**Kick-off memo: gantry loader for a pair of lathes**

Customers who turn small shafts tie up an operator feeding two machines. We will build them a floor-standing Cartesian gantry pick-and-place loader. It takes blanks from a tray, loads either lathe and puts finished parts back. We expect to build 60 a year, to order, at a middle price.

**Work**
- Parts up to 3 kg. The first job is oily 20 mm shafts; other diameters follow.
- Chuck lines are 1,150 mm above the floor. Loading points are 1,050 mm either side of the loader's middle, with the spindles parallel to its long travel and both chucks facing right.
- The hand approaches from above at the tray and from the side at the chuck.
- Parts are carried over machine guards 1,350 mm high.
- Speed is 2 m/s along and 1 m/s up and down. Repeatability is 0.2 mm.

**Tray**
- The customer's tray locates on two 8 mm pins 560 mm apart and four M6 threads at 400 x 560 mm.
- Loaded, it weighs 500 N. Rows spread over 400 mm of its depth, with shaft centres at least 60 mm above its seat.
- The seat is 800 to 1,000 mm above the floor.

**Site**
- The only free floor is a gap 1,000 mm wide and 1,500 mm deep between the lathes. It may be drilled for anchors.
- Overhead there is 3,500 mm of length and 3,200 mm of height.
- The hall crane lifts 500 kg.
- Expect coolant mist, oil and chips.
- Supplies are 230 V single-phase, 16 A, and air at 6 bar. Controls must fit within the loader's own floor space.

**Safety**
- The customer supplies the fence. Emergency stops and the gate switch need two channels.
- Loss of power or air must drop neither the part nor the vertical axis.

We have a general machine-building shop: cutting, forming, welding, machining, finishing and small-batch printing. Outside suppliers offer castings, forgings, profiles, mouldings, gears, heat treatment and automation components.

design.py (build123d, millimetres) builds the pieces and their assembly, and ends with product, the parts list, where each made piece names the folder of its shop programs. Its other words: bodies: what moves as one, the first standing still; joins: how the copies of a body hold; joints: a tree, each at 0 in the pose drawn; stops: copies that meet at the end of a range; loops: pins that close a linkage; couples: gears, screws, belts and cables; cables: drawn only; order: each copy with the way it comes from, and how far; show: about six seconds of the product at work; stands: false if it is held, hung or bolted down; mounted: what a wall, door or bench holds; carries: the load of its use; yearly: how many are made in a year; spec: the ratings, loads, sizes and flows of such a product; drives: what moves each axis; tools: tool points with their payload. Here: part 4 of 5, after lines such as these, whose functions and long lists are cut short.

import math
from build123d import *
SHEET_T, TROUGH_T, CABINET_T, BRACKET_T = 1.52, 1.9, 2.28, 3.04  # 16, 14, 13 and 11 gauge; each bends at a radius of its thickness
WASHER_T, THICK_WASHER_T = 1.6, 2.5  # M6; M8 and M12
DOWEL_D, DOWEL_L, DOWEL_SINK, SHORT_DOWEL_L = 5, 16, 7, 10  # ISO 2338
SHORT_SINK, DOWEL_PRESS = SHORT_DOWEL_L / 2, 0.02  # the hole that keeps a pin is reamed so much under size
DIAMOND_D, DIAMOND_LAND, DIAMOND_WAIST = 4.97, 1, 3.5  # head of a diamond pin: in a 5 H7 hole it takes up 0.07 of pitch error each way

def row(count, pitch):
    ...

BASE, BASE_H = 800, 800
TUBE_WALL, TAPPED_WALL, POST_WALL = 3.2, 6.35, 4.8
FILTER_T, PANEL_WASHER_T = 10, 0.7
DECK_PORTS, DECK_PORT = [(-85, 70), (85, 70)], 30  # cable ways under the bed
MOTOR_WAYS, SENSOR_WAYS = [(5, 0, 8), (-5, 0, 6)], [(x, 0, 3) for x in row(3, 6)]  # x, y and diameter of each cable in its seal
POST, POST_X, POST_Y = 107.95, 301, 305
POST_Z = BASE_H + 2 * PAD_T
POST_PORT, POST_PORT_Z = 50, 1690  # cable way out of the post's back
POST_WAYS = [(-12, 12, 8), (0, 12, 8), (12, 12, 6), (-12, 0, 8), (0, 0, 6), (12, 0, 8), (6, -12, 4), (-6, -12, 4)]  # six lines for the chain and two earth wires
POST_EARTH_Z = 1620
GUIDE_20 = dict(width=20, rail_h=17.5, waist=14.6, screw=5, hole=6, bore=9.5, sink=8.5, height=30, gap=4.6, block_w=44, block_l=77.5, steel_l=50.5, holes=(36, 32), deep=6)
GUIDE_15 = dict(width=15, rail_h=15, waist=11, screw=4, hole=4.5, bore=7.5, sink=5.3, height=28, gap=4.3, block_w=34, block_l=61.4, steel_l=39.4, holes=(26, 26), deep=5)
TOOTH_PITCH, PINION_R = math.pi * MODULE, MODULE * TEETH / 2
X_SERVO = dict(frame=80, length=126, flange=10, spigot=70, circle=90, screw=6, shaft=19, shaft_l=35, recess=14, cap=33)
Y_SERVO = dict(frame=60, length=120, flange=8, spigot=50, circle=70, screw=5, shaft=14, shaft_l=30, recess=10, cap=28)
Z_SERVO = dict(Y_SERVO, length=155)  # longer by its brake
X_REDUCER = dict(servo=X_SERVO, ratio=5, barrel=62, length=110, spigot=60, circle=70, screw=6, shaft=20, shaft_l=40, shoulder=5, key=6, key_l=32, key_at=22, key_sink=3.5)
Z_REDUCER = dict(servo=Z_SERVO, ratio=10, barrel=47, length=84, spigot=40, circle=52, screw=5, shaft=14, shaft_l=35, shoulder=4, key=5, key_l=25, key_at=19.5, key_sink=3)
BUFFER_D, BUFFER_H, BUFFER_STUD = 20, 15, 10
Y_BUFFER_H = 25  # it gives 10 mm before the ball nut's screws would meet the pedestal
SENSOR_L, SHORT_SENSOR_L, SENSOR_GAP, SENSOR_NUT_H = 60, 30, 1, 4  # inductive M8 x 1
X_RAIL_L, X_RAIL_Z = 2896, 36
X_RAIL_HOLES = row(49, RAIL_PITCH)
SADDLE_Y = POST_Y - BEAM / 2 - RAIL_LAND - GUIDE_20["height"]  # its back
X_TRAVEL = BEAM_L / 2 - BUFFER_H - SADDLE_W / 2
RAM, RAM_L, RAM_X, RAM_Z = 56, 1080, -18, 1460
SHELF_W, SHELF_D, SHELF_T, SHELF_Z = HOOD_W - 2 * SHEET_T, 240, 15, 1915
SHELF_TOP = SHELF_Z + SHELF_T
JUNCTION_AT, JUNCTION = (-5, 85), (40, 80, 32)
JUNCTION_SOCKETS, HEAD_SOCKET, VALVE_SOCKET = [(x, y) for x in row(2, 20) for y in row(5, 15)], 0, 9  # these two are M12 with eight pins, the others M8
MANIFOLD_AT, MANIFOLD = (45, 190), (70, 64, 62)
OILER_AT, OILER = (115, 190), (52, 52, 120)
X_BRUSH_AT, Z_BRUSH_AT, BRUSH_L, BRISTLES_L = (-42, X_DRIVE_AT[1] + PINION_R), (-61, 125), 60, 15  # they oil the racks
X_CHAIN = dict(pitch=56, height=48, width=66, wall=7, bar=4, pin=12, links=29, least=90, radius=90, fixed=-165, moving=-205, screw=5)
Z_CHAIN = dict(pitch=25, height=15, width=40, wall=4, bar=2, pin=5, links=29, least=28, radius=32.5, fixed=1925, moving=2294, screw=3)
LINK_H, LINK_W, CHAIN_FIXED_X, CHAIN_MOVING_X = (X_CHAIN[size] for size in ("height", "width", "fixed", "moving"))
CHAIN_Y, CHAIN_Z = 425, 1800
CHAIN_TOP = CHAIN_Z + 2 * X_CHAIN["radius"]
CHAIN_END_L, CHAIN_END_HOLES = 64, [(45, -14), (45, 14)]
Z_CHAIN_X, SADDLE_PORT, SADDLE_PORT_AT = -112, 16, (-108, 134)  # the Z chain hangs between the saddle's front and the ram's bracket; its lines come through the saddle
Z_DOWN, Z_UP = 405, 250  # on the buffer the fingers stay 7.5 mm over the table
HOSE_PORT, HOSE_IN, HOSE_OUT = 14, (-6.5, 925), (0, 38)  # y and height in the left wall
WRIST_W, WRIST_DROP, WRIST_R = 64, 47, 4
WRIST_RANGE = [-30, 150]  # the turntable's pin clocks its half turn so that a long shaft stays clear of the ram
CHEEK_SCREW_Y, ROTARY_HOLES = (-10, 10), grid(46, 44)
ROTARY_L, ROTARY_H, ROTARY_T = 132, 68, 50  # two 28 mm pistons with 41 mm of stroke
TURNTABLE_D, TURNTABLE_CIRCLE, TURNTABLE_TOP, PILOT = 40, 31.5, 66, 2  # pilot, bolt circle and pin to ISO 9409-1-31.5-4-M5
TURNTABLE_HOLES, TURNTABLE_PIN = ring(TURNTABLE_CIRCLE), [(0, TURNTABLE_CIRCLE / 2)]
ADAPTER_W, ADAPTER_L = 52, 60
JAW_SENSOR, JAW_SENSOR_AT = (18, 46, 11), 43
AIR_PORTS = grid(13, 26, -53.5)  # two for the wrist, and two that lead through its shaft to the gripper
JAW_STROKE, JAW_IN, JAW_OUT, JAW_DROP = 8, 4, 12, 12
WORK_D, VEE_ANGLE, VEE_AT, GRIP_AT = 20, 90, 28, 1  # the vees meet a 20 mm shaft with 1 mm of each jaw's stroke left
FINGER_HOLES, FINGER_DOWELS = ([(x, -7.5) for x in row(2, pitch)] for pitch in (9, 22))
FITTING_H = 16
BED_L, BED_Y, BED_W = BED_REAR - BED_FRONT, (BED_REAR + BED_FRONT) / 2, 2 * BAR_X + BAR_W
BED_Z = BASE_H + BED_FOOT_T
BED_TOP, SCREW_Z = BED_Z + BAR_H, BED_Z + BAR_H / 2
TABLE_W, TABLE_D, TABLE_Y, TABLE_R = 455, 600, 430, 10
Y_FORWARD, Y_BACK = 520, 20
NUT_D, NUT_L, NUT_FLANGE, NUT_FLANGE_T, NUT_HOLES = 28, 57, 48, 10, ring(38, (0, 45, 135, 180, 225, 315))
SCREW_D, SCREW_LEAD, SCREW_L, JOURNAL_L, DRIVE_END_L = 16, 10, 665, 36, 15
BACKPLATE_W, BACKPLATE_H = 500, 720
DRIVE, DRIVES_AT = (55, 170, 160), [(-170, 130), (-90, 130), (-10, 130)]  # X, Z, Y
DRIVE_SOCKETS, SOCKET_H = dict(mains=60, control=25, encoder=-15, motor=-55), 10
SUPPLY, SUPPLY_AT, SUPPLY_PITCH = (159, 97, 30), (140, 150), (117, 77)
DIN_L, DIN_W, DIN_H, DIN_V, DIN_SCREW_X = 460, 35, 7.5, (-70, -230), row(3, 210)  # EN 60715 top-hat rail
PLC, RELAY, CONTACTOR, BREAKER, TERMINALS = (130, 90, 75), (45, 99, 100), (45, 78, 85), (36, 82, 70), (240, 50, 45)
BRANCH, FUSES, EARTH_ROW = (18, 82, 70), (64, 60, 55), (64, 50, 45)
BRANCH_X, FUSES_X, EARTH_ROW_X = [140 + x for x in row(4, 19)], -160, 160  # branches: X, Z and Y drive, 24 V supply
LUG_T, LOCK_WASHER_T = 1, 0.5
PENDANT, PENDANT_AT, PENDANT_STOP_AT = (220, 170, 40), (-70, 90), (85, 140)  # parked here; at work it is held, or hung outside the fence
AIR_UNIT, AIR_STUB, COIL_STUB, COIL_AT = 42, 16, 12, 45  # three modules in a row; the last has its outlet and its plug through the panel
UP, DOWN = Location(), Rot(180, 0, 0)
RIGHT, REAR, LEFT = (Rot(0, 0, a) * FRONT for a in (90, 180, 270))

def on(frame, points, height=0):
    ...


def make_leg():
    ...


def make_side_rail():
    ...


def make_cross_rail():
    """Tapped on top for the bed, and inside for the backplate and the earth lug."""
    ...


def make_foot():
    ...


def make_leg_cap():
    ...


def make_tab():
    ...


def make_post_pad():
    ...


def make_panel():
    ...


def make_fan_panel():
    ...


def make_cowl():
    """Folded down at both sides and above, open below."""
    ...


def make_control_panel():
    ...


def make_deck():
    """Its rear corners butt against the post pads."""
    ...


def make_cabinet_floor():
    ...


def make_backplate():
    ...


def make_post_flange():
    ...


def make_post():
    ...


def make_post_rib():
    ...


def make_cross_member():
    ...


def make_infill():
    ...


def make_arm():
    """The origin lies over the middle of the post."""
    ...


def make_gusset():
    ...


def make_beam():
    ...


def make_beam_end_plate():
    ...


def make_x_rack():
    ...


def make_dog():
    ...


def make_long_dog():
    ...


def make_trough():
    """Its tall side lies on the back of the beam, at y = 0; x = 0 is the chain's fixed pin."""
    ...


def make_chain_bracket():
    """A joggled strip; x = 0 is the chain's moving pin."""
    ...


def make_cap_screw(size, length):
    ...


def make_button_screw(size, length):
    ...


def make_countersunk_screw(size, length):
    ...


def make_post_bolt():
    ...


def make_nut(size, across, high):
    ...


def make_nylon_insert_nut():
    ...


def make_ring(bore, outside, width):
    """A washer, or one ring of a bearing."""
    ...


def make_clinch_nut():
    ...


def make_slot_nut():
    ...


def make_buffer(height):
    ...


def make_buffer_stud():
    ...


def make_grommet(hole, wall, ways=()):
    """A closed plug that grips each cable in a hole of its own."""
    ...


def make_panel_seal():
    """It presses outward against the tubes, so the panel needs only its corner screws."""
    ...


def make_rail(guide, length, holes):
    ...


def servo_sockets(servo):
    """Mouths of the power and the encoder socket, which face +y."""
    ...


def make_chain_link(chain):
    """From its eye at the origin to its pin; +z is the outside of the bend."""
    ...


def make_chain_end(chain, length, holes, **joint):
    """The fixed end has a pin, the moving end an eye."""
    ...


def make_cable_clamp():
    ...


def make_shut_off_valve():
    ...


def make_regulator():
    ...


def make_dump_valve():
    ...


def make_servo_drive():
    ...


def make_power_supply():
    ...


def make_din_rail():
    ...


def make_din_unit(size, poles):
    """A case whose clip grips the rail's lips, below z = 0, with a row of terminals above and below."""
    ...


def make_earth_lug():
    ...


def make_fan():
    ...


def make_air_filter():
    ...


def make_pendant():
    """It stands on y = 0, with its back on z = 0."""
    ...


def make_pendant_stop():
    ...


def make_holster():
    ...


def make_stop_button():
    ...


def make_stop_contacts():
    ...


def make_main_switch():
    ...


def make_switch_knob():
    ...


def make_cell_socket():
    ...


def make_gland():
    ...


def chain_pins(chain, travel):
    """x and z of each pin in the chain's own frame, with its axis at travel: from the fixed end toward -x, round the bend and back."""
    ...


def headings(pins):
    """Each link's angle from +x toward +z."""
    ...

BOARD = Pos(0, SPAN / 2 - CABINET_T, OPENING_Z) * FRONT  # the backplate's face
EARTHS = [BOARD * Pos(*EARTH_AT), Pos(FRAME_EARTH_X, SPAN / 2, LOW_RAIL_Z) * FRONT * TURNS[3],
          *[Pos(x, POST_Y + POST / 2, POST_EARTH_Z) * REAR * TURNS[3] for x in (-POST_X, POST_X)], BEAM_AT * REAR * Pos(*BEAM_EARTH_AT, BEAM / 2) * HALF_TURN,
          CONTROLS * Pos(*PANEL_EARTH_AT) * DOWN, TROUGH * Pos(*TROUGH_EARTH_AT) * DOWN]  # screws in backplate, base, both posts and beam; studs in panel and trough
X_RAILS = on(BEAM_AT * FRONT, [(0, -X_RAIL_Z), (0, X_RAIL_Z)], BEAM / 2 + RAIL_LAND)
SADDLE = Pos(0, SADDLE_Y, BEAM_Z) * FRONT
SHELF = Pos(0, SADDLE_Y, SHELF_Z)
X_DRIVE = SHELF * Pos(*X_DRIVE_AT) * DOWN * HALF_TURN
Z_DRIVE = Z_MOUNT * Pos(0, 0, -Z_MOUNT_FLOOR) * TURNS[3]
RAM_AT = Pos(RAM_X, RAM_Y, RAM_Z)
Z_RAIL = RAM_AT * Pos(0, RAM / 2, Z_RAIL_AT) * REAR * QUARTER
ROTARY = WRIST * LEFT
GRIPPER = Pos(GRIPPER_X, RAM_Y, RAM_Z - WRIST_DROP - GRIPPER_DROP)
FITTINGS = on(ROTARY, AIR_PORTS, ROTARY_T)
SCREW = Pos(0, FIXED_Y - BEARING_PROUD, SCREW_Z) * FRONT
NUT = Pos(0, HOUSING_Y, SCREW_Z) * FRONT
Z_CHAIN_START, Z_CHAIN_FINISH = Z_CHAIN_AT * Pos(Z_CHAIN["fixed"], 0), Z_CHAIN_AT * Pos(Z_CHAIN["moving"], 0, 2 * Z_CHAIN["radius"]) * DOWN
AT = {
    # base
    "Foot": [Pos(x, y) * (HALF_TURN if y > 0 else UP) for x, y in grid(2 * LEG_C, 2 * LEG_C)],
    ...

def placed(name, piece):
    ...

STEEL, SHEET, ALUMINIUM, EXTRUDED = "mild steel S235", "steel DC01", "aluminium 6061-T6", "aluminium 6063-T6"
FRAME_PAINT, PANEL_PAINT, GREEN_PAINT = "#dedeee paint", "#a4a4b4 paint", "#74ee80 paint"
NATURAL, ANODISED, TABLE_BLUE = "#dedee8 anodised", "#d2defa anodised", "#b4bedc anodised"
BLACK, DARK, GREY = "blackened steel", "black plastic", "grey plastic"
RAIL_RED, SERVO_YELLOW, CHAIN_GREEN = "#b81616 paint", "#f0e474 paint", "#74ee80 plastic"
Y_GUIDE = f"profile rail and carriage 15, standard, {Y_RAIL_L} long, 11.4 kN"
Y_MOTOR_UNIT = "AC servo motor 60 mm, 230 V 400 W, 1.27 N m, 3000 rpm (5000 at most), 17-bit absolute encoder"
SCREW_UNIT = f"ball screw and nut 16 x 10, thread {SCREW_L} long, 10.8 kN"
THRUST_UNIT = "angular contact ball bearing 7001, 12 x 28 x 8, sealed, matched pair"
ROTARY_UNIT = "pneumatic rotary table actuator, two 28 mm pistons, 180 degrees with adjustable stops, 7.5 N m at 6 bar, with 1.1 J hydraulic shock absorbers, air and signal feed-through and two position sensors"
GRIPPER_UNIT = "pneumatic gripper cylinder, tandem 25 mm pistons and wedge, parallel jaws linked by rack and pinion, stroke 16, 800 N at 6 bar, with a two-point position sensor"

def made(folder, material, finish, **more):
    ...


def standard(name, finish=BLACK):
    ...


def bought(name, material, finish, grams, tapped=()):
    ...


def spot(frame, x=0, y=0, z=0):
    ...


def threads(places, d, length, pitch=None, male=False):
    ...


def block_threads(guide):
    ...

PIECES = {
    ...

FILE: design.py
    "Diamond pin": bought(f"diamond locating pin, hardened and ground, shank {DOWEL_D} m6 x {SHORT_SINK:g}, head {DIAMOND_D} x {SHORT_SINK:g}", "hardened steel", "ground steel", 1.2),
    "Rotary actuator": bought(ROTARY_UNIT, "aluminium", "#3f9a45 paint", 1500, threads(on(DOWN, ROTARY_HOLES), 5, 12) + threads(on(UP, AIR_PORTS, ROTARY_T), 5, 6)),
    "Rotary table": bought(ROTARY_UNIT, "steel", BLACK, 285, threads(on(UP, TURNTABLE_HOLES, TURNTABLE_TOP), 5, 9)),
    "Rotary screw": standard("ISO4762 M5x16"),
    "Gripper adapter": made("gripper_adapter", ALUMINIUM, NATURAL),
    "Adapter dowel": standard("ISO2338 5x10", "ground steel"),
    "O-ring": dict(standard("ORING 3x1.5", "black rubber"), material="rubber NBR"),
    "Adapter screw": standard("ISO4762 M5x12"),
    "Gripper": bought(GRIPPER_UNIT, "aluminium", "#3f9c9c paint", 400),
    "Gripper screw": standard("ISO4762 M5x40"),
    "Gripper jaw": bought(GRIPPER_UNIT, "hardened steel", BLACK, 44, threads(on(REAR, FINGER_HOLES, JAW_OUT), 4, JAW_OUT - JAW_IN)),
    "Jaw sensor": bought(GRIPPER_UNIT, "PA6", DARK, 14),
    "Finger": made("finger", "alloy steel 42CrMo4", BLACK),
    "Finger dowel": standard("ISO2338 3x8", "ground steel"),
    "Finger screw": standard("ISO4762 M4x12"),
    "Air fitting": bought("push-in air fitting M5 for 4 mm tube", "brass", DARK, 5, threads([UP], 5, 4, male=True)),
    "Bed bar": made("bed_bar", ALUMINIUM, NATURAL),
    "Bed foot": made("bed_foot", STEEL, FRAME_PAINT),
    "Bed tie": made("bed_tie", STEEL, FRAME_PAINT),
    "Bed screw": standard("ISO10642 M6x20"),
    "Bed washer": standard("ISO7089 M6", "zinc steel"),
    "Bed bolt": standard("ISO4762 M6x20"),
    "Bed end": made("bed_end", ALUMINIUM, NATURAL),
    "Motor plate": made("motor_plate", ALUMINIUM, NATURAL),
    "Bed end screw": standard("ISO10642 M6x20"),
    "Motor plate screw": standard("ISO4762 M6x20"),
    "Motor plate dowel": standard("ISO2338 5x10", "ground steel"),
    "Y rail": bought(Y_GUIDE, "bearing steel", "#701414 paint", 1595),
    "Y rail screw": standard("ISO4762 M4x20"),
    "Fixed pedestal": made("fixed_pedestal", ALUMINIUM, NATURAL),
    "Floating pedestal": made("floating_pedestal", ALUMINIUM, NATURAL),
    "Pedestal screw": standard("ISO4762 M6x40"),
    "Fixed bearing outer": bought(THRUST_UNIT, "bearing steel", "ground steel", 15),
    "Fixed bearing inner": bought(THRUST_UNIT, "bearing steel", "ground steel", 7),
    "Floating bearing outer": standard("BEARING 6000", "ground steel"),
    "Floating bearing inner": standard("BEARING 6000", "ground steel"),
    "Circlip": dict(bought("external circlip DIN 471 10 x 1", "spring steel", BLACK, 0.4), flexible=True),
    "Bearing cap": made("bearing_cap", STEEL, BLACK),
    "Bearing cap screw": standard("ISO4762 M4x12"),
    "Bearing spacer": made("bearing_spacer", "free-cutting steel 11SMnPb30", BLACK),
    "Lock nut": bought("bearing lock nut M12 x 1, 19 x 8, with brass-padded locking screw", "steel C45", BLACK, 13, threads([DOWN], 12, 8, 1)),
    "Ball screw": bought(SCREW_UNIT, "bearing steel", "bright steel", 1010, threads([DOWN], SCREW_D, SCREW_L, SCREW_LEAD, male=True) + threads([Pos(0, 0, 14 - JOURNAL_L)], 12, 14, 1, male=True)),
    "Coupling": bought("jaw coupling with clamp hubs 30 x 35, bores 10 and 14, 7 N m", "aluminium", "aluminium", 50),
    "Y servo": bought(Y_MOTOR_UNIT, "aluminium", SERVO_YELLOW, 950),
    "Y servo rotor": bought(Y_MOTOR_UNIT, "steel", "bright steel", 350),
    "Y servo screw": standard("ISO4762 M5x20"),
    "Ball nut": bought(SCREW_UNIT, "bearing steel", "grey steel", 241, threads([Pos(0, 0, NUT_FLANGE_T)], SCREW_D, NUT_L, SCREW_LEAD)),
    "Ball nut screw": standard("ISO4762 M5x20"),
    "Nut housing": made("nut_housing", ALUMINIUM, NATURAL),
    "Bed cover": made("bed_cover", SHEET, PANEL_PAINT),
    "Cover screw": standard("ISO10642 M3x10", "zinc steel"),
    "Short sensor": bought("inductive sensor M8 x 1, 30 long, 24 V, 2 mm", "brass", "nickel", 11, threads([DOWN], 8, SHORT_SENSOR_L, 1, male=True)),
    "Y block": bought(Y_GUIDE, "bearing steel", "ground steel", 180, block_threads(GUIDE_15)),
    "Y block screw": standard("ISO4762 M4x12"),
    "Table": made("table", ALUMINIUM, TABLE_BLUE),
    "Tray pin": standard("ISO2338 8x14", "ground steel"),
    "Tongue screw": standard("ISO4762 M5x16"),
}


# ================================================================ bodies, joins and joints
def some(name, *numbers):
    return [f"{name}-{k}" for k in numbers]


def run(name, first, last):
    return some(name, *range(first, last + 1))


def every(*names):
    return [copy for name in names for copy in run(name, 1, len(AT[name]))]


PX, NX, PY, NY, PZ, NZ = [1, 0, 0], [-1, 0, 0], [0, 1, 0], [0, -1, 0], [0, 0, 1], [0, 0, -1]
OUTWARD = [NY, PX, PY, NX]  # of the four sides
CHAINS = {"X": ("chain", X_CHAIN), "Z": ("Z chain", Z_CHAIN)}
CHAIN_BODIES, Z_CHAIN_BODIES = ([f"{name} link {k + 1}" for k in range(chain["links"])] for name, chain in CHAINS.values())

BODIES = {
    "frame": every("Leg"),
    "carriage": every("Saddle", "X block", "X block screw", "Shelf", "Brace", "Saddle screw", "Brace screw", "Z block", "Z block screw", "X drive plate", "X plate screw",
                      "X reducer", "X reducer screw", "X servo", "X servo screw", "Z drive mount", "Z mount screw", "Z reducer", "Z reducer screw", "Z servo", "Z servo screw",
                      "X plate washer", "X pinion guard", "X guard screw", "Z mount washer", "Z pinion guard", "Z guard screw", "Pivot dowel", "Z chain fixed end", "Z fixed end screw",
                      "Sensor", "Junction box", "Valve manifold", "Oiler", "Oil brush", "Brush nut", "Unit screw", "Hood", "Hood side", "Hood back", "Hood screw", "Chain bracket", "Chain moving end")
                + ["Cable clamp-2"] + run("Sensor nut", 1, 6) + run("Chain screw", 3, 6) + some("Buffer", 5, 6) + some("Buffer stud", 5, 6) + run("Datum pin", 1, 6) + some("Chain nut", 3, 4),
    "ram": every("Ram", "Z rail", "Z rail screw", "Z rack", "Z rack screw", "Ram stop", "Stop screw", "Ram bracket", "Bracket screw", "Wrist flange", "Dowel", "Flange screw",
                 "Wrist cheek", "Cheek screw", "Rotary actuator", "Rotary screw", "Air fitting", "Wrist dowel", "Z chain moving end", "Z moving end screw")
           + some("Dog", 1, 2) + run("Dog screw", 5, 8) + run("Diamond pin", 1, 3),
    "hand": every("Rotary table", "Gripper adapter", "Adapter screw", "Adapter dowel", "O-ring", "Gripper", "Gripper screw", "Jaw sensor") + ["Diamond pin-4"],
    "rear jaw": ["Gripper jaw-1", "Finger-1"] + some("Finger screw", 1, 2) + some("Finger dowel", 1, 2),
    "front jaw": ["Gripper jaw-2", "Finger-2"] + some("Finger screw", 3, 4) + some("Finger dowel", 3, 4),
    "table": every("Table", "Y block", "Y block screw", "Nut housing", "Tongue screw", "Ball nut", "Ball nut screw", "Tray pin") + some("Datum pin", 7, 8) + some("Dog", 3, 4) + run("Dog screw", 9, 12),
    "Y screw": every("Ball screw", "Fixed bearing inner", "Floating bearing inner", "Circlip", "Bearing spacer", "Lock nut", "Coupling", "Y servo rotor"),
    **{f"{a} pinion": every(f"{a} pinion", f"{a} reducer output", f"{a} key", f"{a} set screw") for a in "XZ"},
    **{f"{a} rotor": every(f"{a} servo rotor", f"{a} reducer input") for a in "XZ"},
    **{body: [copy] for body, copy in zip(CHAIN_BODIES + Z_CHAIN_BODIES, every("Chain link", "Z chain link"))},
}

# MIG fillet welds; the deck's seam is unbroken, and the other sheet pieces are stitched.
# The beam is shimmed level on the welded arms, and the bed on the base; the shims are left out
# Set screws, buffer studs and the screws of all moving bodies go in with thread locker, which is no join here
BASE_RAILS = [some("Cross rail", 1, 2), some("Side rail", 1, 2), some("Cross rail", 3, 4), some("Side rail", 3, 4)]  # low and top, side by side
WELDS = [(f"Leg-{k}", f"{name}-{k}") for k in range(1, 5) for name in ("Foot", "Leg cap")]
for k, (low, top) in enumerate(BASE_RAILS):
    left, right = some("Leg", k + 1, (k + 1) % 4 + 1)
    WELDS += [(rail, leg) for rail in (low, top) for leg in (left, right)] + [("Cabinet floor-1", low)]
    WELDS += [(tab, tube) for tab, corner in zip(run("Tab", 4 * k + 1, 4 * k + 4), ((low, left), (low, right), (top, right), (top, left))) for tube in corner]
WELDS += [*[("Deck-1", top) for _, top in BASE_RAILS], *[("Deck-1", pad) for pad in every("Post pad")], ("Cowl-2", "Control panel-1"),
          ("Post pad-1", "Cross rail-4"), ("Post pad-1", "Side rail-4"), ("Post pad-2", "Cross rail-4"), ("Post pad-2", "Side rail-2"), ("Cowl-1", "Fan panel-1"), ("Hood side-1", "Hood-1")]
for k in (1, 2):
    WELDS += [(f"Post-{k}", other) for other in [f"Post flange-{k}", f"Arm-{k}", f"Gusset-{k}", *every("Cross member")]]
    WELDS += [(rib, f"{name}-{k}") for rib in run("Post rib", 3 * k - 2, 3 * k) for name in ("Post", "Post flange")]
    WELDS += [(f"Gusset-{k}", f"Arm-{k}"), ("Infill-1", f"Cross member-{k}")]

PRESSED_PINS = {
    "Saddle-1": run("Datum pin", 1, 6) + ["Pivot dowel-2"], "X drive plate-1": ["Pivot dowel-1"],
    "Wrist flange-1": ["Wrist dowel-1"] + some("Diamond pin", 1, 2), "Wrist cheek-1": ["Wrist dowel-2", "Diamond pin-3"], "Gripper adapter-1": every("Adapter dowel") + ["Diamond pin-4"],
    "Motor plate-1": every("Motor plate dowel") + ["Diamond pin-5"], "Table-1": some("Datum pin", 7, 8) + every("Tray pin"),
}
JOINS = [
    *[[a, b, "weld"] for a, b in WELDS],
    *[[nut, panel, "press"] for nut, panel in zip(every("Clinch nut"), ["Fan panel-1"] * 4 + ["Control panel-1"] * 4)],
    *[[seal, panel, "glue"] for seal, panel in zip(every("Panel seal"), ["Control panel-1", "Fan panel-1", "Panel-1", "Panel-2"])],
    *[[pin, piece, "press"] for piece, pins in PRESSED_PINS.items() for pin in pins],
    *[[f"{grommet}-1", wall, "press"] for grommet, wall in (("Deck grommet", "Deck-1"), ("Sensor grommet", "Deck-1"), ("Post plug", "Post-1"), ("Post grommet", "Post-2"))],
    ["Pendant-1", "Pendant holster-1", "rests"],
    *[[nut, "Backplate-1", "press"] for nut in every("Backplate nut")],
    *[[unit, "DIN rail-1", "clamp"] for unit in every("PLC", "Safety relay", "Contactor", "Circuit breaker", "X drive breaker", "Branch breaker")],
    *[[unit, "DIN rail-2", "clamp"] for unit in every("Terminal row", "Fuse row", "Earth terminal row")],
    *[[f"{a} reducer input-1", f"{a} servo rotor-1", "clamp"] for a in "XZ"],
    ["Coupling-1", "Ball screw-1", "clamp"],
    ["Coupling-1", "Y servo rotor-1", "clamp"],
]


def joint(name, kind, parent, child, frame, axis, span=None, **more):
    return {"name": name, "type": kind, "on": parent, "moves": child, "at": spot(frame), "axis": axis, **({"range": span} if span else {}), **more}


def chain_bends(chain, travel):
    """How far each link is turned against the one before it."""
    angles = [180] + headings(chain_pins(chain, travel))
    return [a - b for a, b in zip(angles, angles[1:])]


def chain_joints(name, chain, bodies, links, axis):
    swing = math.ceil(2 * math.degrees(math.asin(chain["pitch"] / 2 / chain["least"])))
    return [joint(f"{name} {k + 1}", "hinge", bodies[k], bodies[k + 1], links[k], axis, [-bend, swing - bend], limp=True) for k, bend in enumerate(chain_bends(chain, 0))]


# X, Z and Y run from buffer to buffer; the limit sensors trip an overrun sooner, and the controller keeps to X +-1200, Z -380 to 225 and Y -500 to 0.
# The air wrist rests only at its two stops, which are set anywhere in its range; the jaws only open or on the work
JOINTS = [
    joint("X", "slide", "frame", "carriage", X_RAILS[1], PX, [-X_TRAVEL, X_TRAVEL]),
    joint("Z", "slide", "carriage", "ram", Z_RAIL, PZ, [-Z_DOWN, Z_UP]),
    joint("wrist", "hinge", "ram", "hand", ROTARY * Pos(0, 0, ROTARY_T), NX, WRIST_RANGE),
    joint("grip", "slide", "hand", "rear jaw", GRIPPER, PY, [0, JAW_STROKE]),
    joint("second jaw", "slide", "hand", "front jaw", GRIPPER, NY, [0, JAW_STROKE]),
    joint("Y", "slide", "frame", "table", NUT, PY, [-Y_FORWARD, Y_BACK]),
    joint("X pinion", "hinge", "carriage", "X pinion", X_DRIVE, PZ),
    joint("X rotor", "hinge", "carriage", "X rotor", AT["X servo"][0], PZ),
    joint("Z pinion", "hinge", "carriage", "Z pinion", Z_DRIVE, NY),
    joint("Z rotor", "hinge", "carriage", "Z rotor", AT["Z servo"][0], NY),
    joint("Y screw", "hinge", "frame", "Y screw", SCREW, NY),
    *chain_joints(*CHAINS["X"], ["frame"] + CHAIN_BODIES, AT["Chain link"], PY),
    *chain_joints(*CHAINS["Z"], ["carriage"] + Z_CHAIN_BODIES, AT["Z chain link"], NX),
]

COUPLES = [
    {"follows": "X pinion", "drive": "X", "ratio": math.degrees(1 / PINION_R), "between": ["X pinion-1", "X rack-2"]},
    {"follows": "Z pinion", "drive": "Z", "ratio": math.degrees(1 / PINION_R), "between": ["Z pinion-1", "Z rack-1"]},
    {"follows": "X rotor", "drive": "X pinion", "ratio": X_REDUCER["ratio"], "between": ["X reducer input-1", "X reducer output-1"], "unit": True},
    {"follows": "Z rotor", "drive": "Z pinion", "ratio": Z_REDUCER["ratio"], "between": ["Z reducer input-1", "Z reducer output-1"], "unit": True},
    {"follows": "Y screw", "drive": "Y", "ratio": 360 / SCREW_LEAD, "between": ["Ball screw-1", "Ball nut-1"], "unit": True},
    {"follows": "second jaw", "drive": "grip", "ratio": 1, "between": ["Gripper jaw-2", "Gripper jaw-1"], "unit": True},
]

# Forces: motor torque x ratio x 0.95 / pinion radius; on the screw, torque x 2 pi x 0.9 / lead. The servos peak at three times that.
# Wrist: two 28 mm pistons at 6 bar x 13 mm pinion radius x 0.78. Hand and 3 kg take 3.3 N m when level, and meet a shock absorber with 0.65 J.
# Grip, the sum of both jaws: two 25 mm pistons less their 8 mm rod at 6 bar x 2 in the wedge x 0.76.
# Along a shaft the vees hold 0.1 x 800 / sin 45 = 113 N on oily steel; 3 kg ask 31 N at X's rated force and 93 N at its peak.
DRIVES = [
    {"joint": "X", "by": ["X servo-1", "X servo rotor-1"], "rated": 515, "peak": 1550, "speed": 2000},
    {"joint": "Z", "by": ["Z servo-1", "Z servo rotor-1"], "rated": 545, "peak": 1640, "speed": 1000, "brake": True},
    {"joint": "Y", "by": ["Y servo-1", "Y servo rotor-1"], "rated": 715, "peak": 2150, "speed": 250},
    {"joint": "wrist", "by": ["Rotary actuator-1", "Rotary table-1"], "rated": 7.5, "peak": 7.5, "speed": 360},
    {"joint": "grip", "by": ["Gripper-1", "Gripper jaw-1"], "rated": 800, "peak": 800, "speed": 40},
]


# ================================================================ cables and air lines
def way(body, d, *corners, bend=4.5):
    """Points with their directions along straight runs, each corner rounded to bend diameters or as far as the runs allow."""
    points = [Vector(*p) for p in corners]
    runs = [b - a for a, b in zip(points, points[1:])]
    room = [v.length / (1 if k in (0, len(runs) - 1) else 2) - 0.5 for k, v in enumerate(runs)]
    out = [(points[0], runs[0])]
    for k, corner in enumerate(points[1:-1]):
        r = min(bend * d, room[k], room[k + 1])
        out += [(corner - runs[k].normalized() * r, runs[k]), (corner + runs[k + 1].normalized() * r, runs[k + 1])]
    return [[body, [round(v, 2) for v in p], [round(v, 4) for v in along.normalized()]] for p, along in out + [(points[-1], runs[-1])]]


def cable(d, through, finish="black rubber"):
    return {"d": d, "finish": finish, "through": through}


def moved(point, x=None, y=None, z=None):
    return [old if new is None else new for old, new in zip(point, (x, y, z))]


def drive_socket(axis, name):
    x, y = DRIVES_AT["XZY".index(axis)]
    return spot(BOARD, x, y + DRIVE_SOCKETS[name], DRIVE[2] + SOCKET_H)


def terminal(name, size, x, side, copy=0):
    return spot(AT[name][copy], x, side * (size[1] / 2 - 8), size[2])


def motor_socket(axis, servo, k):
    return spot(AT[f"{axis} servo"][0], *servo_sockets(servo)[k])


def jumper(d, a, b, y, finish="black rubber"):
    """Between two terminals on the backplate, standing out as far as y."""
    return cable(d, way("frame", d, a, moved(a, y=y), moved(b, y=y), b), finish)


def panel_way(n, a, b):
    """From the back of the control panel to b. Lead n lies in a loop of its own above the cabinet's floor, inside the one before, so that the panel can be set aside."""
    front, back, low, turn = 12 * n - 295, -12 * n - 40, 12 * n + 45, min(a[0], b[0]) - 200
    return [a, moved(a, y=front), moved(a, y=front, z=low), [turn, front, low], [turn, back, low], moved(b, y=back, z=low), moved(b, y=back), b]


def panel_lead(d, n, a, b, finish="black rubber"):
    """From a part in the control panel to a terminal on the backplate."""
    return cable(d, way("frame", d, *panel_way(n, a, b)), finish)


def up_the_post(k, start, *then):
    """From the cabinet up the right post, out through way k of its seal, and on."""
    u, v, d = POST_WAYS[k]
    port, foot = spot(AT["Post grommet"][0], u, v), (RISER - u, RISER - v)
    top = moved(port, y=foot[1])
    return way("frame", d, *start, moved(start[-1], x=foot[0]), moved(start[-1], *foot), (*foot, POST_Z + 100), moved(top, z=POST_PORT_Z - 150), top, *[moved(port, *p) for p in then])


def along_chain(chain, bodies, links, lane):
    return [[body, spot(link, chain["pitch"] / 2, lane), spot(Rot(*link.orientation), 1)] for body, link in zip(bodies, links)]


def trunk(k, start, lane, finish, colour):
    """Up the post, along the trough and its lane in the X chain, and over the carriage."""
    d, side, half = POST_WAYS[k][2], CHAIN_Y + lane, X_CHAIN["pitch"] / 2
    through = up_the_post(k, start, (None, side), (None, side, CHAIN_Z), (CHAIN_FIXED_X + half, side, CHAIN_Z)) + along_chain(X_CHAIN, CHAIN_BODIES, AT["Chain link"], lane)
    return cable(d, through + way("carriage", d, (CHAIN_MOVING_X + half, side, CHAIN_TOP), *[moved((0, side, CHAIN_TOP), *p) for p in finish]), colour)


def head_line(k, start, end, colour):
    """Through the saddle, along the Z chain and down inside the ram; then close round its left rear corner, inside the fingers' swing, to the wrist."""
    lane, (dx, dy), (x, y, z) = 4.2 * (2 - k), HEAD_LANES[k], end
    hole = spot(SADDLE * Pos(*SADDLE_PORT_AT), *SADDLE_LANES[k])
    first, last = spot(Z_CHAIN_START, 2, lane), spot(Z_CHAIN_FINISH, Z_CHAIN["pitch"] / 2, -lane)
    port, out = spot(RAM_AT, -RAM / 2, HOSE_IN[0] + dy, HOSE_IN[1] + dx), spot(RAM_AT, -RAM / 2 - 1, HOSE_OUT[0] + dy, HOSE_OUT[1] - dx)
    inside = moved(port, x=RAM_X + dx)
    return cable(4, [*way("carriage", 4, *start, moved(hole, y=SADDLE_Y + 20), moved(hole, y=first[1]), moved(first, x=hole[0]), bend=3),
                     *along_chain(Z_CHAIN, Z_CHAIN_BODIES, AT["Z chain link"], lane),
                     *way("ram", 4, last, moved(last, z=port[2]), moved(port, x=port[0] - 22), inside, moved(inside, z=out[2]), out),
                     ["ram", spot(RAM_AT, -RAM / 2 - 14, 16 + dy, HOSE_OUT[1] - dx), PY], *way("ram", 4, (x - 14, y, RAM_Z - 12), (x - 14, y, z), end)], colour)


POWER, ENCODER, SIGNAL, EARTH, AIR = "orange rubber", "#2f6b3a rubber", "grey rubber", "green-yellow plastic", "#2a2e36 plastic"
RISER = 286  # x and y of the bundle where it leaves the cabinet through the post pad
SADDLE_LANES = [(x, 2.7 if k % 2 else -1) for k, x in enumerate(row(5, 2.1))]
HEAD_LANES = [(3.4, 1.2), (0, 3.6), (2.2, -2.9), (-2.2, -2.9), (-3.4, 1.2)]
X_POWER, X_ENCODER, Z_POWER, Z_ENCODER, Y_POWER, Y_ENCODER = (motor_socket(a, servo, k) for a, servo in zip("XZY", (X_SERVO, Z_SERVO, Y_SERVO)) for k in (0, 1))
JUNCTION_PORTS = [spot(AT["Junction box"][0], x, y, JUNCTION[2] + 4) for x, y in JUNCTION_SOCKETS]
VALVE_PORTS = [spot(AT["Valve manifold"][0], -MANIFOLD[0] / 2, -12 - y, 18) for y in row(4, 10)]
AIR_OUTLET, VALVE_INLET = spot(AT["Dump valve"][0], z=-16), spot(AT["Valve manifold"][0], -MANIFOLD[0] / 2, 20, 12)
SUPPLY_IN, SUPPLY_OUT = (spot(AT["Power supply"][0], SUPPLY[0] / 2 - 8, y, 18) for y in (-28, 28))
SWITCH_IN, SWITCH_OUT = (spot(AT["Main switch"][0], 0, y, 30) for y in (12, -12))
BOARD_EARTH, FRAME_EARTH, LEFT_POST_EARTH, RIGHT_POST_EARTH, BEAM_EARTH, PANEL_EARTH, TROUGH_EARTH = (spot(lug, -16, 0, 3) for lug in EARTHS)
WRIST_PLUG = spot(ROTARY, (AIR_PORTS[0][0] + AIR_PORTS[1][0]) / 2, 0, ROTARY_T)
WRIST_PORTS = [spot(fitting, z=FITTING_H) for fitting in FITTINGS]


def plc(x, side):
    return terminal("PLC", PLC, x, side)


def strip(x, side):
    return terminal("Terminal row", TERMINALS, x, side)


def relay(k, side):
    return terminal("Safety relay", RELAY, row(6, RELAY[0] / 6)[k], side)


def branch(k, side):
    return spot(BOARD, BRANCH_X[k], DIN_V[0] + side * (BRANCH[1] / 2 - 8), DIN_H + BRANCH[2])


def from_earth(k, side, y):
    """Each earth wire has a clamp of its own, and leaves it forward as far as y."""
    clamp = terminal("Earth terminal row", EARTH_ROW, row(8, EARTH_ROW[0] / 8)[k], side)
    return [clamp, moved(clamp, y=y)]


def earth_wire(start, *corners):
    return cable(3, way("frame", 3, *start, *corners), EARTH)


def from_drive(axis, name, y):
    return [drive_socket(axis, name), moved(drive_socket(axis, name), y=y)]


def to_y_servo(k, name, socket, colour):
    start, x, d = from_drive("Y", name, DECK_PORTS[0][1]), DECK_PORTS[0][0] + MOTOR_WAYS[k][0], MOTOR_WAYS[k][2]
    return cable(d, way("frame", d, *start, moved(start[1], x=x), moved(start[1], x=x, z=SCREW_Z), moved(socket, x=x), socket, bend=3.3), colour)


def to_junction(start, port, z, d=3):
    return cable(d, way("carriage", d, *start, moved(start[-1], z=z), moved(JUNCTION_PORTS[port], z=z), JUNCTION_PORTS[port]))


def oil_line(x, z, *corners):
    start = spot(AT["Oiler"][0], x, -OILER[1] / 2, z)
    return cable(4, way("carriage", 4, start, moved(start, y=corners[0][1]), *corners), "clear")


CABLES = [
    # cabinet to carriage
    trunk(0, [strip(-4, 1), moved(strip(-4, 1), y=100)], -21.5, [(JUNCTION_AT[0], None, None), (JUNCTION_AT[0], SADDLE_Y + JUNCTION_AT[1] + 25, SHELF_TOP + 68), spot(AT["Junction box"][0], 0, 25, JUNCTION[2])], SIGNAL),
    trunk(1, from_drive("X", "motor", 35), -12.5, [(X_POWER[0] - 110, None, None), (X_POWER[0] - 110, None, X_POWER[2]), (X_POWER[0], X_POWER[1] + 50, X_POWER[2]), X_POWER], POWER),
    trunk(2, from_drive("X", "encoder", 35), -4.5, [(X_ENCODER[0] - 100, None, None), (X_ENCODER[0] - 100, None, 2075), (X_ENCODER[0], X_ENCODER[1] + 45, X_ENCODER[2]), X_ENCODER], ENCODER),
    trunk(3, from_drive("Z", "motor", 50), 3.5, [(-5, None, None), (-5, Z_POWER[1] - 10, Z_POWER[2] + 10), Z_POWER], POWER),
    trunk(4, from_drive("Z", "encoder", 50), 12, [(-12, None, None), (-12, Z_ENCODER[1], Z_ENCODER[2]), Z_ENCODER], ENCODER),
    trunk(5, panel_way(5, AIR_OUTLET, moved(AIR_OUTLET, x=180))[:-1], 20.5, [(-95, None, None), moved(VALVE_INLET, x=-25), VALVE_INLET], "blue plastic"),
    # table
    to_y_servo(0, "motor", Y_POWER, POWER),
    to_y_servo(1, "encoder", Y_ENCODER, ENCODER),
    *[cable(3, way("frame", 3, end := spot(sensor, z=SHORT_SENSOR_L), moved(end, z=BED_Z + 9), (x := DECK_PORTS[1][0] + SENSOR_WAYS[k][0], DECK_PORTS[1][1], BED_Z + 9),
                   (x, DECK_PORTS[1][1], 420 - 5 * k), moved(plc(10 * k - 20, 1), y=DECK_PORTS[1][1]), plc(10 * k - 20, 1))) for k, sensor in enumerate(AT["Short sensor"])],
    # carriage
    *[to_junction([spot(sensor, z=SENSOR_L)], port, SHELF_TOP + 53) for sensor, port in zip(AT["Sensor"][:3], (2, 3, 8))],
    *[cable(3, way("carriage", 3, end := spot(sensor, z=SENSOR_L), moved(end, y=end[1] + 16), moved(end, y=end[1] + 24, z=SHELF_TOP + 100), moved(JUNCTION_PORTS[port], z=SHELF_TOP + 100), JUNCTION_PORTS[port]))
      for sensor, port in zip(AT["Sensor"][3:], (5, 6, 7))],
    to_junction([spot(AT["Valve manifold"][0], 25, -18, MANIFOLD[2])], VALVE_SOCKET, SHELF_TOP + 85, 5),
    to_junction([spot(AT["Oiler"][0], z=OILER[2])], 4, SHELF_TOP + 138),
    oil_line(-10, 40, spot(SHELF, X_BRUSH_AT[0], 134, SHELF_T + 46), spot(SHELF, *X_BRUSH_AT, SHELF_T + 46), spot(AT["Oil brush"][0], z=BRUSH_L)),
    oil_line(10, 17, spot(SHELF, -42, 134, SHELF_T + 17), spot(SHELF, Z_BRUSH_AT[0], 50, SHELF_T + 17), spot(AT["Oil brush"][1], z=BRUSH_L)),
    # carriage to head
    *[head_line(k, [port, moved(port, x=x), moved(port, x, SADDLE_Y + 80)], WRIST_PORTS[k], AIR) for k, (port, x) in enumerate(zip(VALVE_PORTS, [v - 80 for v in row(4, 5)]))],
    head_line(4, [plug := JUNCTION_PORTS[HEAD_SOCKET], moved(plug, z=SHELF_TOP + 53), moved(plug, x=-70, z=SHELF_TOP + 53)], WRIST_PLUG, "black rubber"),
    cable(3, way("hand", 3, spot(ROTARY, 0, TURNTABLE_D / 2, ROTARY_T + 8), spot(ROTARY, 0, ADAPTER_W / 2 + 7, ROTARY_T + 8),
                 moved(lead := spot(AT["Jaw sensor"][0], 0, JAW_SENSOR[1] / 2, JAW_SENSOR[2] / 2), z=RAM_Z - WRIST_DROP + ADAPTER_W / 2 + 7), lead)),
    # 230 V
    cable(9, way("frame", 9, inlet := spot(AT["Mains gland"][0], z=27), moved(inlet, y=-320), moved(SWITCH_IN, y=-320), SWITCH_IN)),
    panel_lead(7, 6, SWITCH_OUT, terminal("Circuit breaker", BREAKER, 0, 1)),
    jumper(7, terminal("Circuit breaker", BREAKER, -9, -1), terminal("Contactor", CONTACTOR, 0, 1), 170),
    jumper(7, terminal("Contactor", CONTACTOR, 0, -1), terminal("Contactor", CONTACTOR, 0, 1, copy=1), 170),
    jumper(7, terminal("Contactor", CONTACTOR, 0, -1, copy=1), strip(100, 1), 150),
    *[jumper(7, strip(60 + 8 * k, 1), branch(k, -1), 165 + 10 * k) for k in range(3)],
    *[jumper(7, branch(k, 1), drive_socket(a, "mains"), 10 * k) for k, a in enumerate("XZY")],
    jumper(6, terminal("Circuit breaker", BREAKER, 9, -1), branch(3, -1), 190),
    jumper(6, branch(3, 1), SUPPLY_IN, 190),
    # earth
    *[panel_lead(3, k, core, from_earth(7 - k, -1, 0)[0], EARTH) for k, core in enumerate(spot(AT["Mains gland"][0], x, 0, -9) for x in (-2, 2))],
    earth_wire([PANEL_EARTH, *panel_way(2, moved(PANEL_EARTH, x=10), from_earth(5, -1, 0)[0])]),
    earth_wire(from_earth(4, -1, 210), moved(FRAME_EARTH, y=210, z=140), moved(FRAME_EARTH, z=140), FRAME_EARTH),
    earth_wire(from_earth(3, -1, 230), moved(BOARD_EARTH, x=150, y=230), moved(BOARD_EARTH, x=150), BOARD_EARTH),
    earth_wire(from_earth(2, -1, 220), moved(strip(108, -1), y=220), strip(108, -1)),
    cable(4, up_the_post(6, from_earth(7, 1, 215), (None, 390), (POST_X, 390, POST_EARTH_Z + 34), moved(RIGHT_POST_EARTH, z=POST_EARTH_Z + 30), RIGHT_POST_EARTH), EARTH),
    cable(4, up_the_post(7, from_earth(6, 1, 205), (None, 385), (None, 385, BEAM_EARTH[2]), moved(BEAM_EARTH, x=BEAM_EARTH[0] - 18), BEAM_EARTH), EARTH),
    cable(4, way("frame", 4, LEFT_POST_EARTH, moved(LEFT_POST_EARTH, z=POST_EARTH_Z + 30), (-POST_X, TROUGH_EARTH[1], POST_PORT_Z - 10),
                 (-POST_X, TROUGH_EARTH[1], TROUGH_EARTH[2]), TROUGH_EARTH), EARTH),
    # 24 V and signals
    panel_lead(6, 3, spot(AT["Cell socket"][0], z=-15), strip(-60, -1), SIGNAL),
    cable(9, way("frame", 9, tail := spot(AT["Pendant"][0], z=PENDANT[2] / 2), moved(tail, z=tail[2] - 70), moved(bight := spot(AT["Pendant gland"][0], z=70), z=tail[2] - 150),
                 *panel_way(4, bight, strip(-36, 1))), SIGNAL),
    jumper(4, relay(1, 1), plc(60, 1), 170, SIGNAL),
    jumper(5, SUPPLY_OUT, terminal("Fuse row", FUSES, 4, 1), 125, SIGNAL),
    jumper(7, terminal("Fuse row", FUSES, -12, -1), strip(-92, -1), 190, SIGNAL),
    jumper(8, strip(-100, 1), plc(0, -1), 185, SIGNAL),
    jumper(7, strip(-60, 1), relay(1, -1), 150, SIGNAL),
    *[jumper(4, relay(3 + k, -1), terminal("Contactor", CONTACTOR, -17, 1, copy=k), 140 + 40 * k, SIGNAL) for k in (0, 1)],
    *[jumper(5, plc(20 + 14 * k, 1), drive_socket(a, "control"), 112, SIGNAL) for k, a in enumerate("XZY")],
    panel_lead(5, 7, spot(AT["Stop contacts"][0], z=45), relay(3, 1)),
    panel_lead(5, 8, spot(AT["Dump valve"][0], 0, COIL_AT, -16), relay(5, -1)),
    cable(3, way("frame", 3, hub := spot(AT["Fan"][0]), moved(hub, x=325), moved(hub, x=325, z=130), moved(strip(-116, -1), y=hub[1], z=130),
                 moved(strip(-116, -1), y=215, z=130), moved(strip(-116, -1), y=215), strip(-116, -1))),
]


# ================================================================ order of assembly
def put(copies, side=PZ, travel=60):
    return {"put": every(copies) if isinstance(copies, str) else copies, "from": side, "travel": travel}


def stack(side, *names, travel=60):
    """One kind after the other, all from the same side."""
    return [put(name, side, travel) for name in names]


def group(name, steps, side, travel):
    return [{"group": name, "steps": steps}, put([f"@{name}"], side, travel)]


def buffers(side, *numbers, name="Buffer"):
    return [put([f"{name} stud-{k}", f"{name}-{k}"], side, 15) for k in numbers]


def earthing(k):
    """Lug, washer and screw of one earth point."""
    return [[f"{name}-{k}"] for name in ("Earth lug", "Toothed lock washer", "Earth screw")]


def reducer_parts(axis):
    return every(f"{axis} reducer", f"{axis} reducer output", f"{axis} reducer input")


def servo_steps(axis, side):
    return [put(every(f"{axis} servo", f"{axis} servo rotor"), side), put(f"{axis} servo screw", side, 180)]


ORDER = [
    # the base is welded
    *stack(PZ, "Foot", "Leg", "Leg cap"),
    *[put(rails, side, 120) for rails, side in zip(BASE_RAILS, OUTWARD)],
    *[put(run("Tab", 4 * k + 1, 4 * k + 4), side) for k, side in enumerate(OUTWARD)],
    put("Post pad"), put("Deck"), put("Cabinet floor", NZ, 25),
    # the wired backplate goes in leaning, through the front, and is stood up
    {"group": "backplate", "steps": [
        put("Backplate", NY), put("Backplate nut", PY), *stack(NY, "Servo drive 750 W", "Servo drive 400 W", "Drive screw", "Power supply"), put("Supply screw", PY),
        *stack(NY, "DIN rail", "DIN rail screw", *earthing(1)),
        *stack(PX, "PLC", "Safety relay", ["Contactor-2"], ["Contactor-1"], "X drive breaker", "Branch breaker", "Circuit breaker", "Fuse row", "Terminal row", "Earth terminal row", travel=DIN_L)]},
    {"put": ["@backplate"], "turn": {"at": spot(BOARD, 0, -BACKPLATE_H / 2, -CABINET_T), "axis": PX, "angle": 50}, "path": [[0, -20, 0], [0, 0, 100], [0, -BASE, 0]]},
    *[{"put": copies, "path": [[0, -250, 0], [0, 0, rise], [0, -BASE, 0]]}
      for rise, kinds in ((150, [some("Backplate screw", 1, 2), *earthing(2)]), (-150, [some("Backplate screw", 3, 4)])) for copies in kinds],
    put(every("Deck grommet", "Sensor grommet")),
    # bed
    *group("bed", [
        put("Bed bar"), *stack(NZ, every("Bed foot", "Bed tie"), "Bed screw"), *stack(PZ, "Y rail", "Y rail screw"),
        *group("screw", [
            put(every("Ball screw", "Ball nut")), put("Nut housing", PY, 200), put("Ball nut screw", NY),
            *group("fixed end", [
                put("Fixed pedestal"), *stack(NY, *[[f"Fixed bearing outer-{k}", f"Fixed bearing inner-{k}"] for k in (2, 1)], "Bearing cap", "Bearing cap screw"),
                *buffers(NY, 2, name="Y buffer")], PY, 80),
            *stack(PY, "Bearing spacer", "Lock nut", "Coupling", travel=80),
            *stack(NY, every("Floating bearing outer", "Floating bearing inner"), "Circlip", "Floating pedestal"), *buffers(PY, 1, name="Y buffer")], PZ, 80),
        *group("motor plate", [put("Motor plate"), put(PRESSED_PINS["Motor plate-1"], NY)], PY, 60), put("Motor plate screw", PY), put("Pedestal screw"), *servo_steps("Y", PY),
        *group("cover", [put("Bed cover"), put("Short sensor"), put(run("Sensor nut", 7, 9)), put(run("Sensor nut", 10, 12), NZ)], PZ, 80),
        put("Cover screw"), put("Y block", NY, BED_L), put("Bed end", NY), put("Bed end screw", NZ)], PZ, 100),
    *stack(PZ, "Bed washer", "Bed bolt", travel=20),
    # the portal is welded aside, then bolted on
    *group("portal", [
        *stack(PZ, "Post flange", "Post", "Post rib"), put("Cross member", NY, 120), put("Arm"), put("Gusset", NZ), put("Infill", NY)], PZ, 150),
    *stack(PZ, "Post washer", "Post bolt"), *stack(PY, every("Post grommet", "Post plug"), *earthing(3), *earthing(4)),
    {"group": "table", "steps": [put("Table"), put("Tray pin"), *stack(NZ, some("Datum pin", 7, 8), some("Dog", 3, 4), run("Dog screw", 9, 12))]},
    {"put": ["@table"], "path": [[0, 0, 40], [0, -TABLE_D, 0]]},
    *stack(PZ, "Y block screw", "Tongue screw"),
    # beam
    *group("beam", [
        put("Beam"), put(run("Slot nut", 1, 4) + run("Slot nut", 9, 14), NX, 1700), put(run("Slot nut", 5, 8), PX, 1100),
        *stack(NY, "X rail", "X rail screw"), *stack(PZ, *[[copy] for copy in every("X rack")], "X rack screw", "Long dog", run("Dog screw", 1, 4)),
        put("X block", PX, 1650),
        *stack(NX, ["Beam end plate-1"], run("End plate screw", 1, 4)), *stack(PX, ["Beam end plate-2"], run("End plate screw", 5, 8)),
        *buffers(PX, 1, 2), *buffers(NX, 3, 4), *stack(PY, "Trough", "Trough screw", *earthing(5)),
        put(["Earth stud-2"]), *stack(NZ, ["Earth lug-7"], ["Toothed lock washer-7"], ["Earth nut-2"])], PZ, 100),
    *stack(NZ, "Beam lock washer", "Beam bolt"),
    # carriage and ram are built on the bench, then hung on the X blocks; each drive is held by two slack screws until its mesh is set
    {"group": "carriage", "steps": [
        put("Saddle"), put(some("Datum pin", 1, 2), PY), put(run("Datum pin", 3, 6) + ["Pivot dowel-2"], NY),
        put("Z block", NY), put("Z block screw", PY), *stack(PY, "Shelf", "Brace"), put("Saddle screw", NY), put("Brace screw", NZ),
        *buffers(NZ, 5), *buffers(PZ, 6),
        *stack(PZ, run("Sensor", 1, 3), run("Sensor nut", 1, 3)), *stack(NY, run("Sensor", 4, 6), run("Sensor nut", 4, 6)),
        *group("X plate", [put("X drive plate"), put(["Pivot dowel-1"])], NZ, 15), *stack(PZ, some("X plate washer", 2, 3), some("X plate screw", 2, 3)),
        *stack(PZ, every("Junction box", "Valve manifold", "Oiler"), "Unit screw", "Chain bracket", some("Chain screw", 5, 6)),
        *group("X gear", [put(reducer_parts("X")), put("X key", NX), put("X pinion", NZ), put("X set screw", NX)], PZ, 200),
        put("X reducer screw", NZ), *servo_steps("X", PZ),
        *stack(NX, ["X pinion guard-1"], some("X guard screw", 1, 2), travel=15), *stack(PX, ["X pinion guard-2"], some("X guard screw", 3, 4)),
        *stack(PZ, ["Oil brush-1"], ["Brush nut-1"]), *stack(NY, ["Oil brush-2"], ["Brush nut-2"]),
        put("Z drive mount", NY), *stack(PY, some("Z mount washer", 3, 4), some("Z mount screw", 3, 4)),
        *group("Z gear", [put(reducer_parts("Z")), put("Z key", NZ)], PY, 90),
        put("Z reducer screw", NY), *servo_steps("Z", PY),
        *group("ram", [
            put("Ram"), *stack(PY, "Z rail", "Z rail screw", ["Ram stop-2"], some("Stop screw", 3, 4)), *stack(NY, "Z rack", "Z rack screw"),
            *stack(PX, some("Dog", 1, 2), run("Dog screw", 5, 8)), put("Ram bracket", NX), {"put": every("Bracket screw"), "path": [[-30, 0, 0], [0, 0, -80]]}], PZ, 700),
        *stack(PY, ["Ram stop-1"], some("Stop screw", 1, 2)), put("Z pinion", NY), put("Z set screw", NZ, 15),
        *stack(PY, some("Z mount washer", 1, 2), some("Z mount screw", 1, 2)), *stack(NY, "Z pinion guard", "Z guard screw")]},
    {"put": ["@carriage"], "path": [[0, 0, 30], [0, -300, 0]]},
    put("X block screw", NY), *stack(PZ, ["X plate washer-1"], ["X plate screw-1"], travel=250),

    # wrist and gripper
    *group("wrist", [put("Wrist flange"), put(["Dowel-1", "Diamond pin-1"]), *stack(NZ, ["Wrist dowel-1", "Diamond pin-2"], "Wrist cheek"), put("Cheek screw")], NZ, 40),
    put("Flange screw", NZ), *stack(NX, PRESSED_PINS["Wrist cheek-1"], every("Rotary actuator", "Rotary table"), travel=80), put("Rotary screw", PX), put("Air fitting", NX),
    *group("adapter", [put("Gripper adapter"), put(some("O-ring", 1, 2) + ["Adapter dowel-1"], PX), put(some("O-ring", 3, 4) + ["Adapter dowel-2", "Diamond pin-4"], NX)], NX, 60), put("Adapter screw", NX),
    *group("gripper", [
        put(every("Gripper", "Gripper jaw", "Jaw sensor")),
        *stack(PY, some("Finger dowel", 1, 2), ["Finger-1"], some("Finger screw", 1, 2)), *stack(NY, some("Finger dowel", 3, 4), ["Finger-2"], some("Finger screw", 3, 4))], NX, 60),
    put("Gripper screw", NX),
    # energy chains: each link's cheeks are spread over the pins of the last
    *stack(PZ, "Chain fixed end", some("Chain screw", 1, 2)), put(some("Chain nut", 1, 2), NZ),
    *[{"put": [copy], "in_place": "opened"} for copy in every("Chain link", "Chain moving end")],
    *stack(PZ, some("Chain screw", 3, 4), "Cable clamp"), put(some("Chain nut", 3, 4), NZ),
    *stack(NY, "Z chain fixed end", "Z fixed end screw"),
    *[{"put": [copy], "in_place": "opened"} for copy in every("Z chain link", "Z chain moving end")], put("Z moving end screw", PY),
    # covers
    *stack(PY, "Hood back", run("Hood screw", 5, 7)), *group("hood", [put("Hood"), put("Hood side", PX)], NY, 400),
    put(some("Hood screw", 1, 2), NX), put(some("Hood screw", 3, 4), PX),
    *group("fan panel", [*stack(PX, "Fan panel", run("Clinch nut", 1, 4), ["Cowl-1"], ["Panel seal-2"]), *stack(NX, ["Air filter-1"], "Fan", "Fan screw")], PX, 80),
    *group("control panel", [
        *stack(NY, "Control panel", run("Clinch nut", 5, 8), ["Cowl-2"], ["Panel seal-1"], "Dump valve", "Filter regulator", "Shut-off valve"),
        put(every("Pendant holster", "Stop button", "Mains gland", "Pendant gland", "Cell socket") + ["Earth stud-1"], NY),
        *stack(PY, ["Earth lug-6"], ["Toothed lock washer-6"], ["Earth nut-1"], ["Air filter-2"], "Filter screw"),
        *stack(PY, "Control screw", every("Stop contacts", "Gland nut", "Socket nut", "Main switch")), *stack(NY, "Main switch knob", "Switch screw")], NY, 100),
    *group("rear panel", stack(PY, ["Panel-1"], ["Panel seal-3"]), PY, 60), *group("left panel", stack(NX, ["Panel-2"], ["Panel seal-4"]), NX, 60),
    *[put(run(name, 4 * k + 1, 4 * k + 4), side) for k, side in enumerate(OUTWARD) for name in ("Panel lock washer", "Panel screw")],
    put(every("Pendant", "Pendant stop"), PZ, 80),
]


def traverse(axis, start, end, seconds, **also):
    """An axis speeds up and slows down between two places, and its chain rolls along, half a link at a time; also: other joints, each from and to."""
    name, chain = CHAINS[axis]
    count, rest, steps = math.ceil(abs(end - start) / (chain["pitch"] / 2)), chain_bends(chain, 0), []
    times = [seconds * math.acos(1 - 2 * k / count) / math.pi for k in range(count + 1)]
    for k in range(1, count + 1):
        move = {other: a + (b - a) * k / count for other, (a, b) in {axis: (start, end), **also}.items()}
        move.update({f"{name} {n + 1}": bend - rest[n] for n, bend in enumerate(chain_bends(chain, move[axis]))})
        steps.append({"move": move, "seconds": round(times[k] - times[k - 1], 4), "steady": True})
    return steps


MACHINE_X, PICK_Y, PICK_Z, CARRY_Z, LOAD_Z = -1200, -280, -380, 150, -300
SHOW = [
    {"move": {"Y": PICK_Y, "grip": JAW_STROKE}, "seconds": 1.2},  # the table comes under the ram
    *traverse("Z", 0, PICK_Z, 0.7),
    {"move": {"grip": GRIP_AT}, "seconds": 0.2},
    *traverse("Z", PICK_Z, CARRY_Z, 0.9),
    *traverse("X", 0, MACHINE_X, 1.1),
    *traverse("Z", CARRY_Z, LOAD_Z, 0.9, wrist=(0, 90)),  # the shaft swings forward into the machine; the wrist's stops are set to 0 and 90 for this job
    {"move": {"grip": JAW_STROKE}, "seconds": 0.2},
    *traverse("Z", LOAD_Z, 0, 0.7, wrist=(90, 0), grip=(JAW_STROKE, 0), Y=(PICK_Y, PICK_Y + 110)),
    *traverse("X", MACHINE_X, 0, 1.1, Y=(PICK_Y + 110, 0)),
]

if __name__ == "__main__":
    assembly = Compound(children=[
        *placed("Foot", make_foot()),  # Foot
        *placed("Leg", make_leg()),  # Leg
        *placed("Leg cap", make_leg_cap()),  # Leg cap
        *placed("Cross rail", make_cross_rail()),  # Cross rail
        *placed("Side rail", make_side_rail()),  # Side rail
        *placed("Tab", make_tab()),  # Tab
        *placed("Cabinet floor", make_cabinet_floor()),  # Cabinet floor
        *placed("Post pad", make_post_pad()),  # Post pad
        *placed("Panel", make_panel()),  # Panel
        *placed("Control panel", make_control_panel()),  # Control panel
        *placed("Fan panel", make_fan_panel()),  # Fan panel
        *placed("Cowl", make_cowl()),  # Cowl
        *placed("Deck", make_deck()),  # Deck
        *placed("Panel seal", make_panel_seal()),  # Panel seal
        *placed("Panel lock washer", make_ring(6.4, 11, PANEL_WASHER_T)),  # Panel lock washer
        *placed("Panel screw", make_button_screw(6, 10)),  # Panel screw
        *placed("Deck grommet", make_grommet(DECK_PORT, CABINET_T, MOTOR_WAYS)),  # Deck grommet
        *placed("Sensor grommet", make_grommet(DECK_PORT, CABINET_T, SENSOR_WAYS)),  # Sensor grommet
        *placed("Backplate", make_backplate()),  # Backplate
        *placed("Backplate nut", make_clinch_nut()),  # Backplate nut
        *placed("Backplate screw", make_button_screw(6, 10)),  # Backplate screw
        *placed("Servo drive 750 W", make_servo_drive()),  # Servo drive 750 W
        *placed("Servo drive 400 W", make_servo_drive()),  # Servo drive 400 W
        *placed("Drive screw", make_cap_screw(4, 10)),  # Drive screw
        *placed("Power supply", make_power_supply()),  # Power supply
        *placed("Supply screw", make_cap_screw(3, 5)),  # Supply screw
        *placed("DIN rail", make_din_rail()),  # DIN rail
        *placed("DIN rail screw", make_button_screw(4, 6)),  # DIN rail screw
        *placed("PLC", make_din_unit(PLC, 14)),  # PLC
        *placed("Safety relay", make_din_unit(RELAY, 6)),  # Safety relay
        *placed("Contactor", make_din_unit(CONTACTOR, 4)),  # Contactor
        *placed("Circuit breaker", make_din_unit(BREAKER, 2)),  # Circuit breaker
        *placed("X drive breaker", make_din_unit(BRANCH, 2)),  # X drive breaker
        *placed("Branch breaker", make_din_unit(BRANCH, 2)),  # Branch breaker
        *placed("Terminal row", make_din_unit(TERMINALS, 30)),  # Terminal row
        *placed("Fuse row", make_din_unit(FUSES, 8)),  # Fuse row
        *placed("Earth terminal row", make_din_unit(EARTH_ROW, 8)),  # Earth terminal row
        *placed("Earth lug", make_earth_lug()),  # Earth lug
        *placed("Toothed lock washer", make_ring(4.3, 8, LOCK_WASHER_T)),  # Toothed lock washer
        *placed("Earth screw", make_cap_screw(4, 8)),  # Earth screw
        *placed("Earth stud", make_button_screw(4, 8)),  # Earth stud
        *placed("Earth nut", make_nut(4, 7, 3.2)),  # Earth nut
        *placed("Fan", make_fan()),  # Fan
        *placed("Clinch nut", make_clinch_nut()),  # Clinch nut
        *placed("Fan screw", make_cap_screw(4, 40)),  # Fan screw
        *placed("Air filter", make_air_filter()),  # Air filter
        *placed("Filter screw", make_cap_screw(4, 16)),  # Filter screw
        *placed("Pendant holster", make_holster()),  # Pendant holster
        *placed("Pendant", make_pendant()),  # Pendant
        *placed("Pendant stop", make_pendant_stop()),  # Pendant stop
        *placed("Stop button", make_stop_button()),  # Stop button
        *placed("Stop contacts", make_stop_contacts()),  # Stop contacts
        *placed("Main switch", make_main_switch()),  # Main switch
        *placed("Main switch knob", make_switch_knob()),  # Main switch knob
        *placed("Switch screw", make_button_screw(4, 12)),  # Switch screw
        *placed("Mains gland", make_gland()),  # Mains gland
        *placed("Pendant gland", make_gland()),  # Pendant gland
        *placed("Gland nut", make_nut(20, 26, 6)),  # Gland nut
        *placed("Cell socket", make_cell_socket()),  # Cell socket
        *placed("Socket nut", make_nut(16, 19, 3)),  # Socket nut
        *placed("Filter regulator", make_regulator()),  # Filter regulator
        *placed("Shut-off valve", make_shut_off_valve()),  # Shut-off valve
        *placed("Dump valve", make_dump_valve()),  # Dump valve
        *placed("Control screw", make_button_screw(4, 8)),  # Control screw
        *placed("Post flange", make_post_flange()),  # Post flange
        *placed("Post", make_post()),  # Post
        *placed("Post rib", make_post_rib()),  # Post rib
        *placed("Cross member", make_cross_member()),  # Cross member
        *placed("Infill", make_infill()),  # Infill
        *placed("Arm", make_arm()),  # Arm
        *placed("Gusset", make_gusset()),  # Gusset
        *placed("Post washer", make_ring(13, 24, THICK_WASHER_T)),  # Post washer
        *placed("Post bolt", make_post_bolt()),  # Post bolt
        *placed("Post grommet", make_grommet(POST_PORT, POST_WALL, POST_WAYS)),  # Post grommet
        *placed("Post plug", make_grommet(POST_PORT, POST_WALL)),  # Post plug
        *placed("Beam", make_beam()),  # Beam
        *placed("Slot nut", make_slot_nut()),  # Slot nut
        *placed("Beam lock washer", make_ring(8.7, 13.5, THICK_WASHER_T)),  # Beam lock washer
        *placed("Beam bolt", make_cap_screw(8, 30)),  # Beam bolt
        *placed("X rail", make_rail(GUIDE_20, X_RAIL_L, X_RAIL_HOLES)),  # X rail
        *placed("X rail screw", make_cap_screw(5, 20)),  # X rail screw
        *placed("X rack", make_x_rack()),  # X rack
        *placed("X rack screw", make_cap_screw(6, 30)),  # X rack screw
        *placed("Beam end plate", make_beam_end_plate()),  # Beam end plate
        *placed("End plate screw", make_cap_screw(8, 30)),  # End plate screw
        *placed("Buffer", make_buffer(BUFFER_H)),  # Buffer
        *placed("Buffer stud", make_buffer_stud()),  # Buffer stud
        *placed("Y buffer", make_buffer(Y_BUFFER_H)),  # Y buffer
        *placed("Y buffer stud", make_buffer_stud()),  # Y buffer stud
        *placed("Dog", make_dog()),  # Dog
        *placed("Long dog", make_long_dog()),  # Long dog
        *placed("Dog screw", make_countersunk_screw(4, 20)),  # Dog screw
        *placed("Trough", make_trough()),  # Trough
        *placed("Trough screw", make_button_screw(8, 12)),  # Trough screw
        *placed("Chain fixed end", make_chain_end(X_CHAIN, CHAIN_END_L, CHAIN_END_HOLES, pin=0)),  # Chain fixed end
        *placed("Chain link", make_chain_link(X_CHAIN)),  # Chain link
        *placed("Chain moving end", make_chain_end(X_CHAIN, CHAIN_END_L, CHAIN_END_HOLES, eye=0)),  # Chain moving end
        *placed("Cable clamp", make_cable_clamp()),  # Cable clamp
        *placed("Chain bracket", make_chain_bracket()),  # Chain bracket
        *placed("Chain screw", make_button_screw(5, 16)),  # Chain screw
        *placed("Chain nut", make_nylon_insert_nut()),  # Chain nut
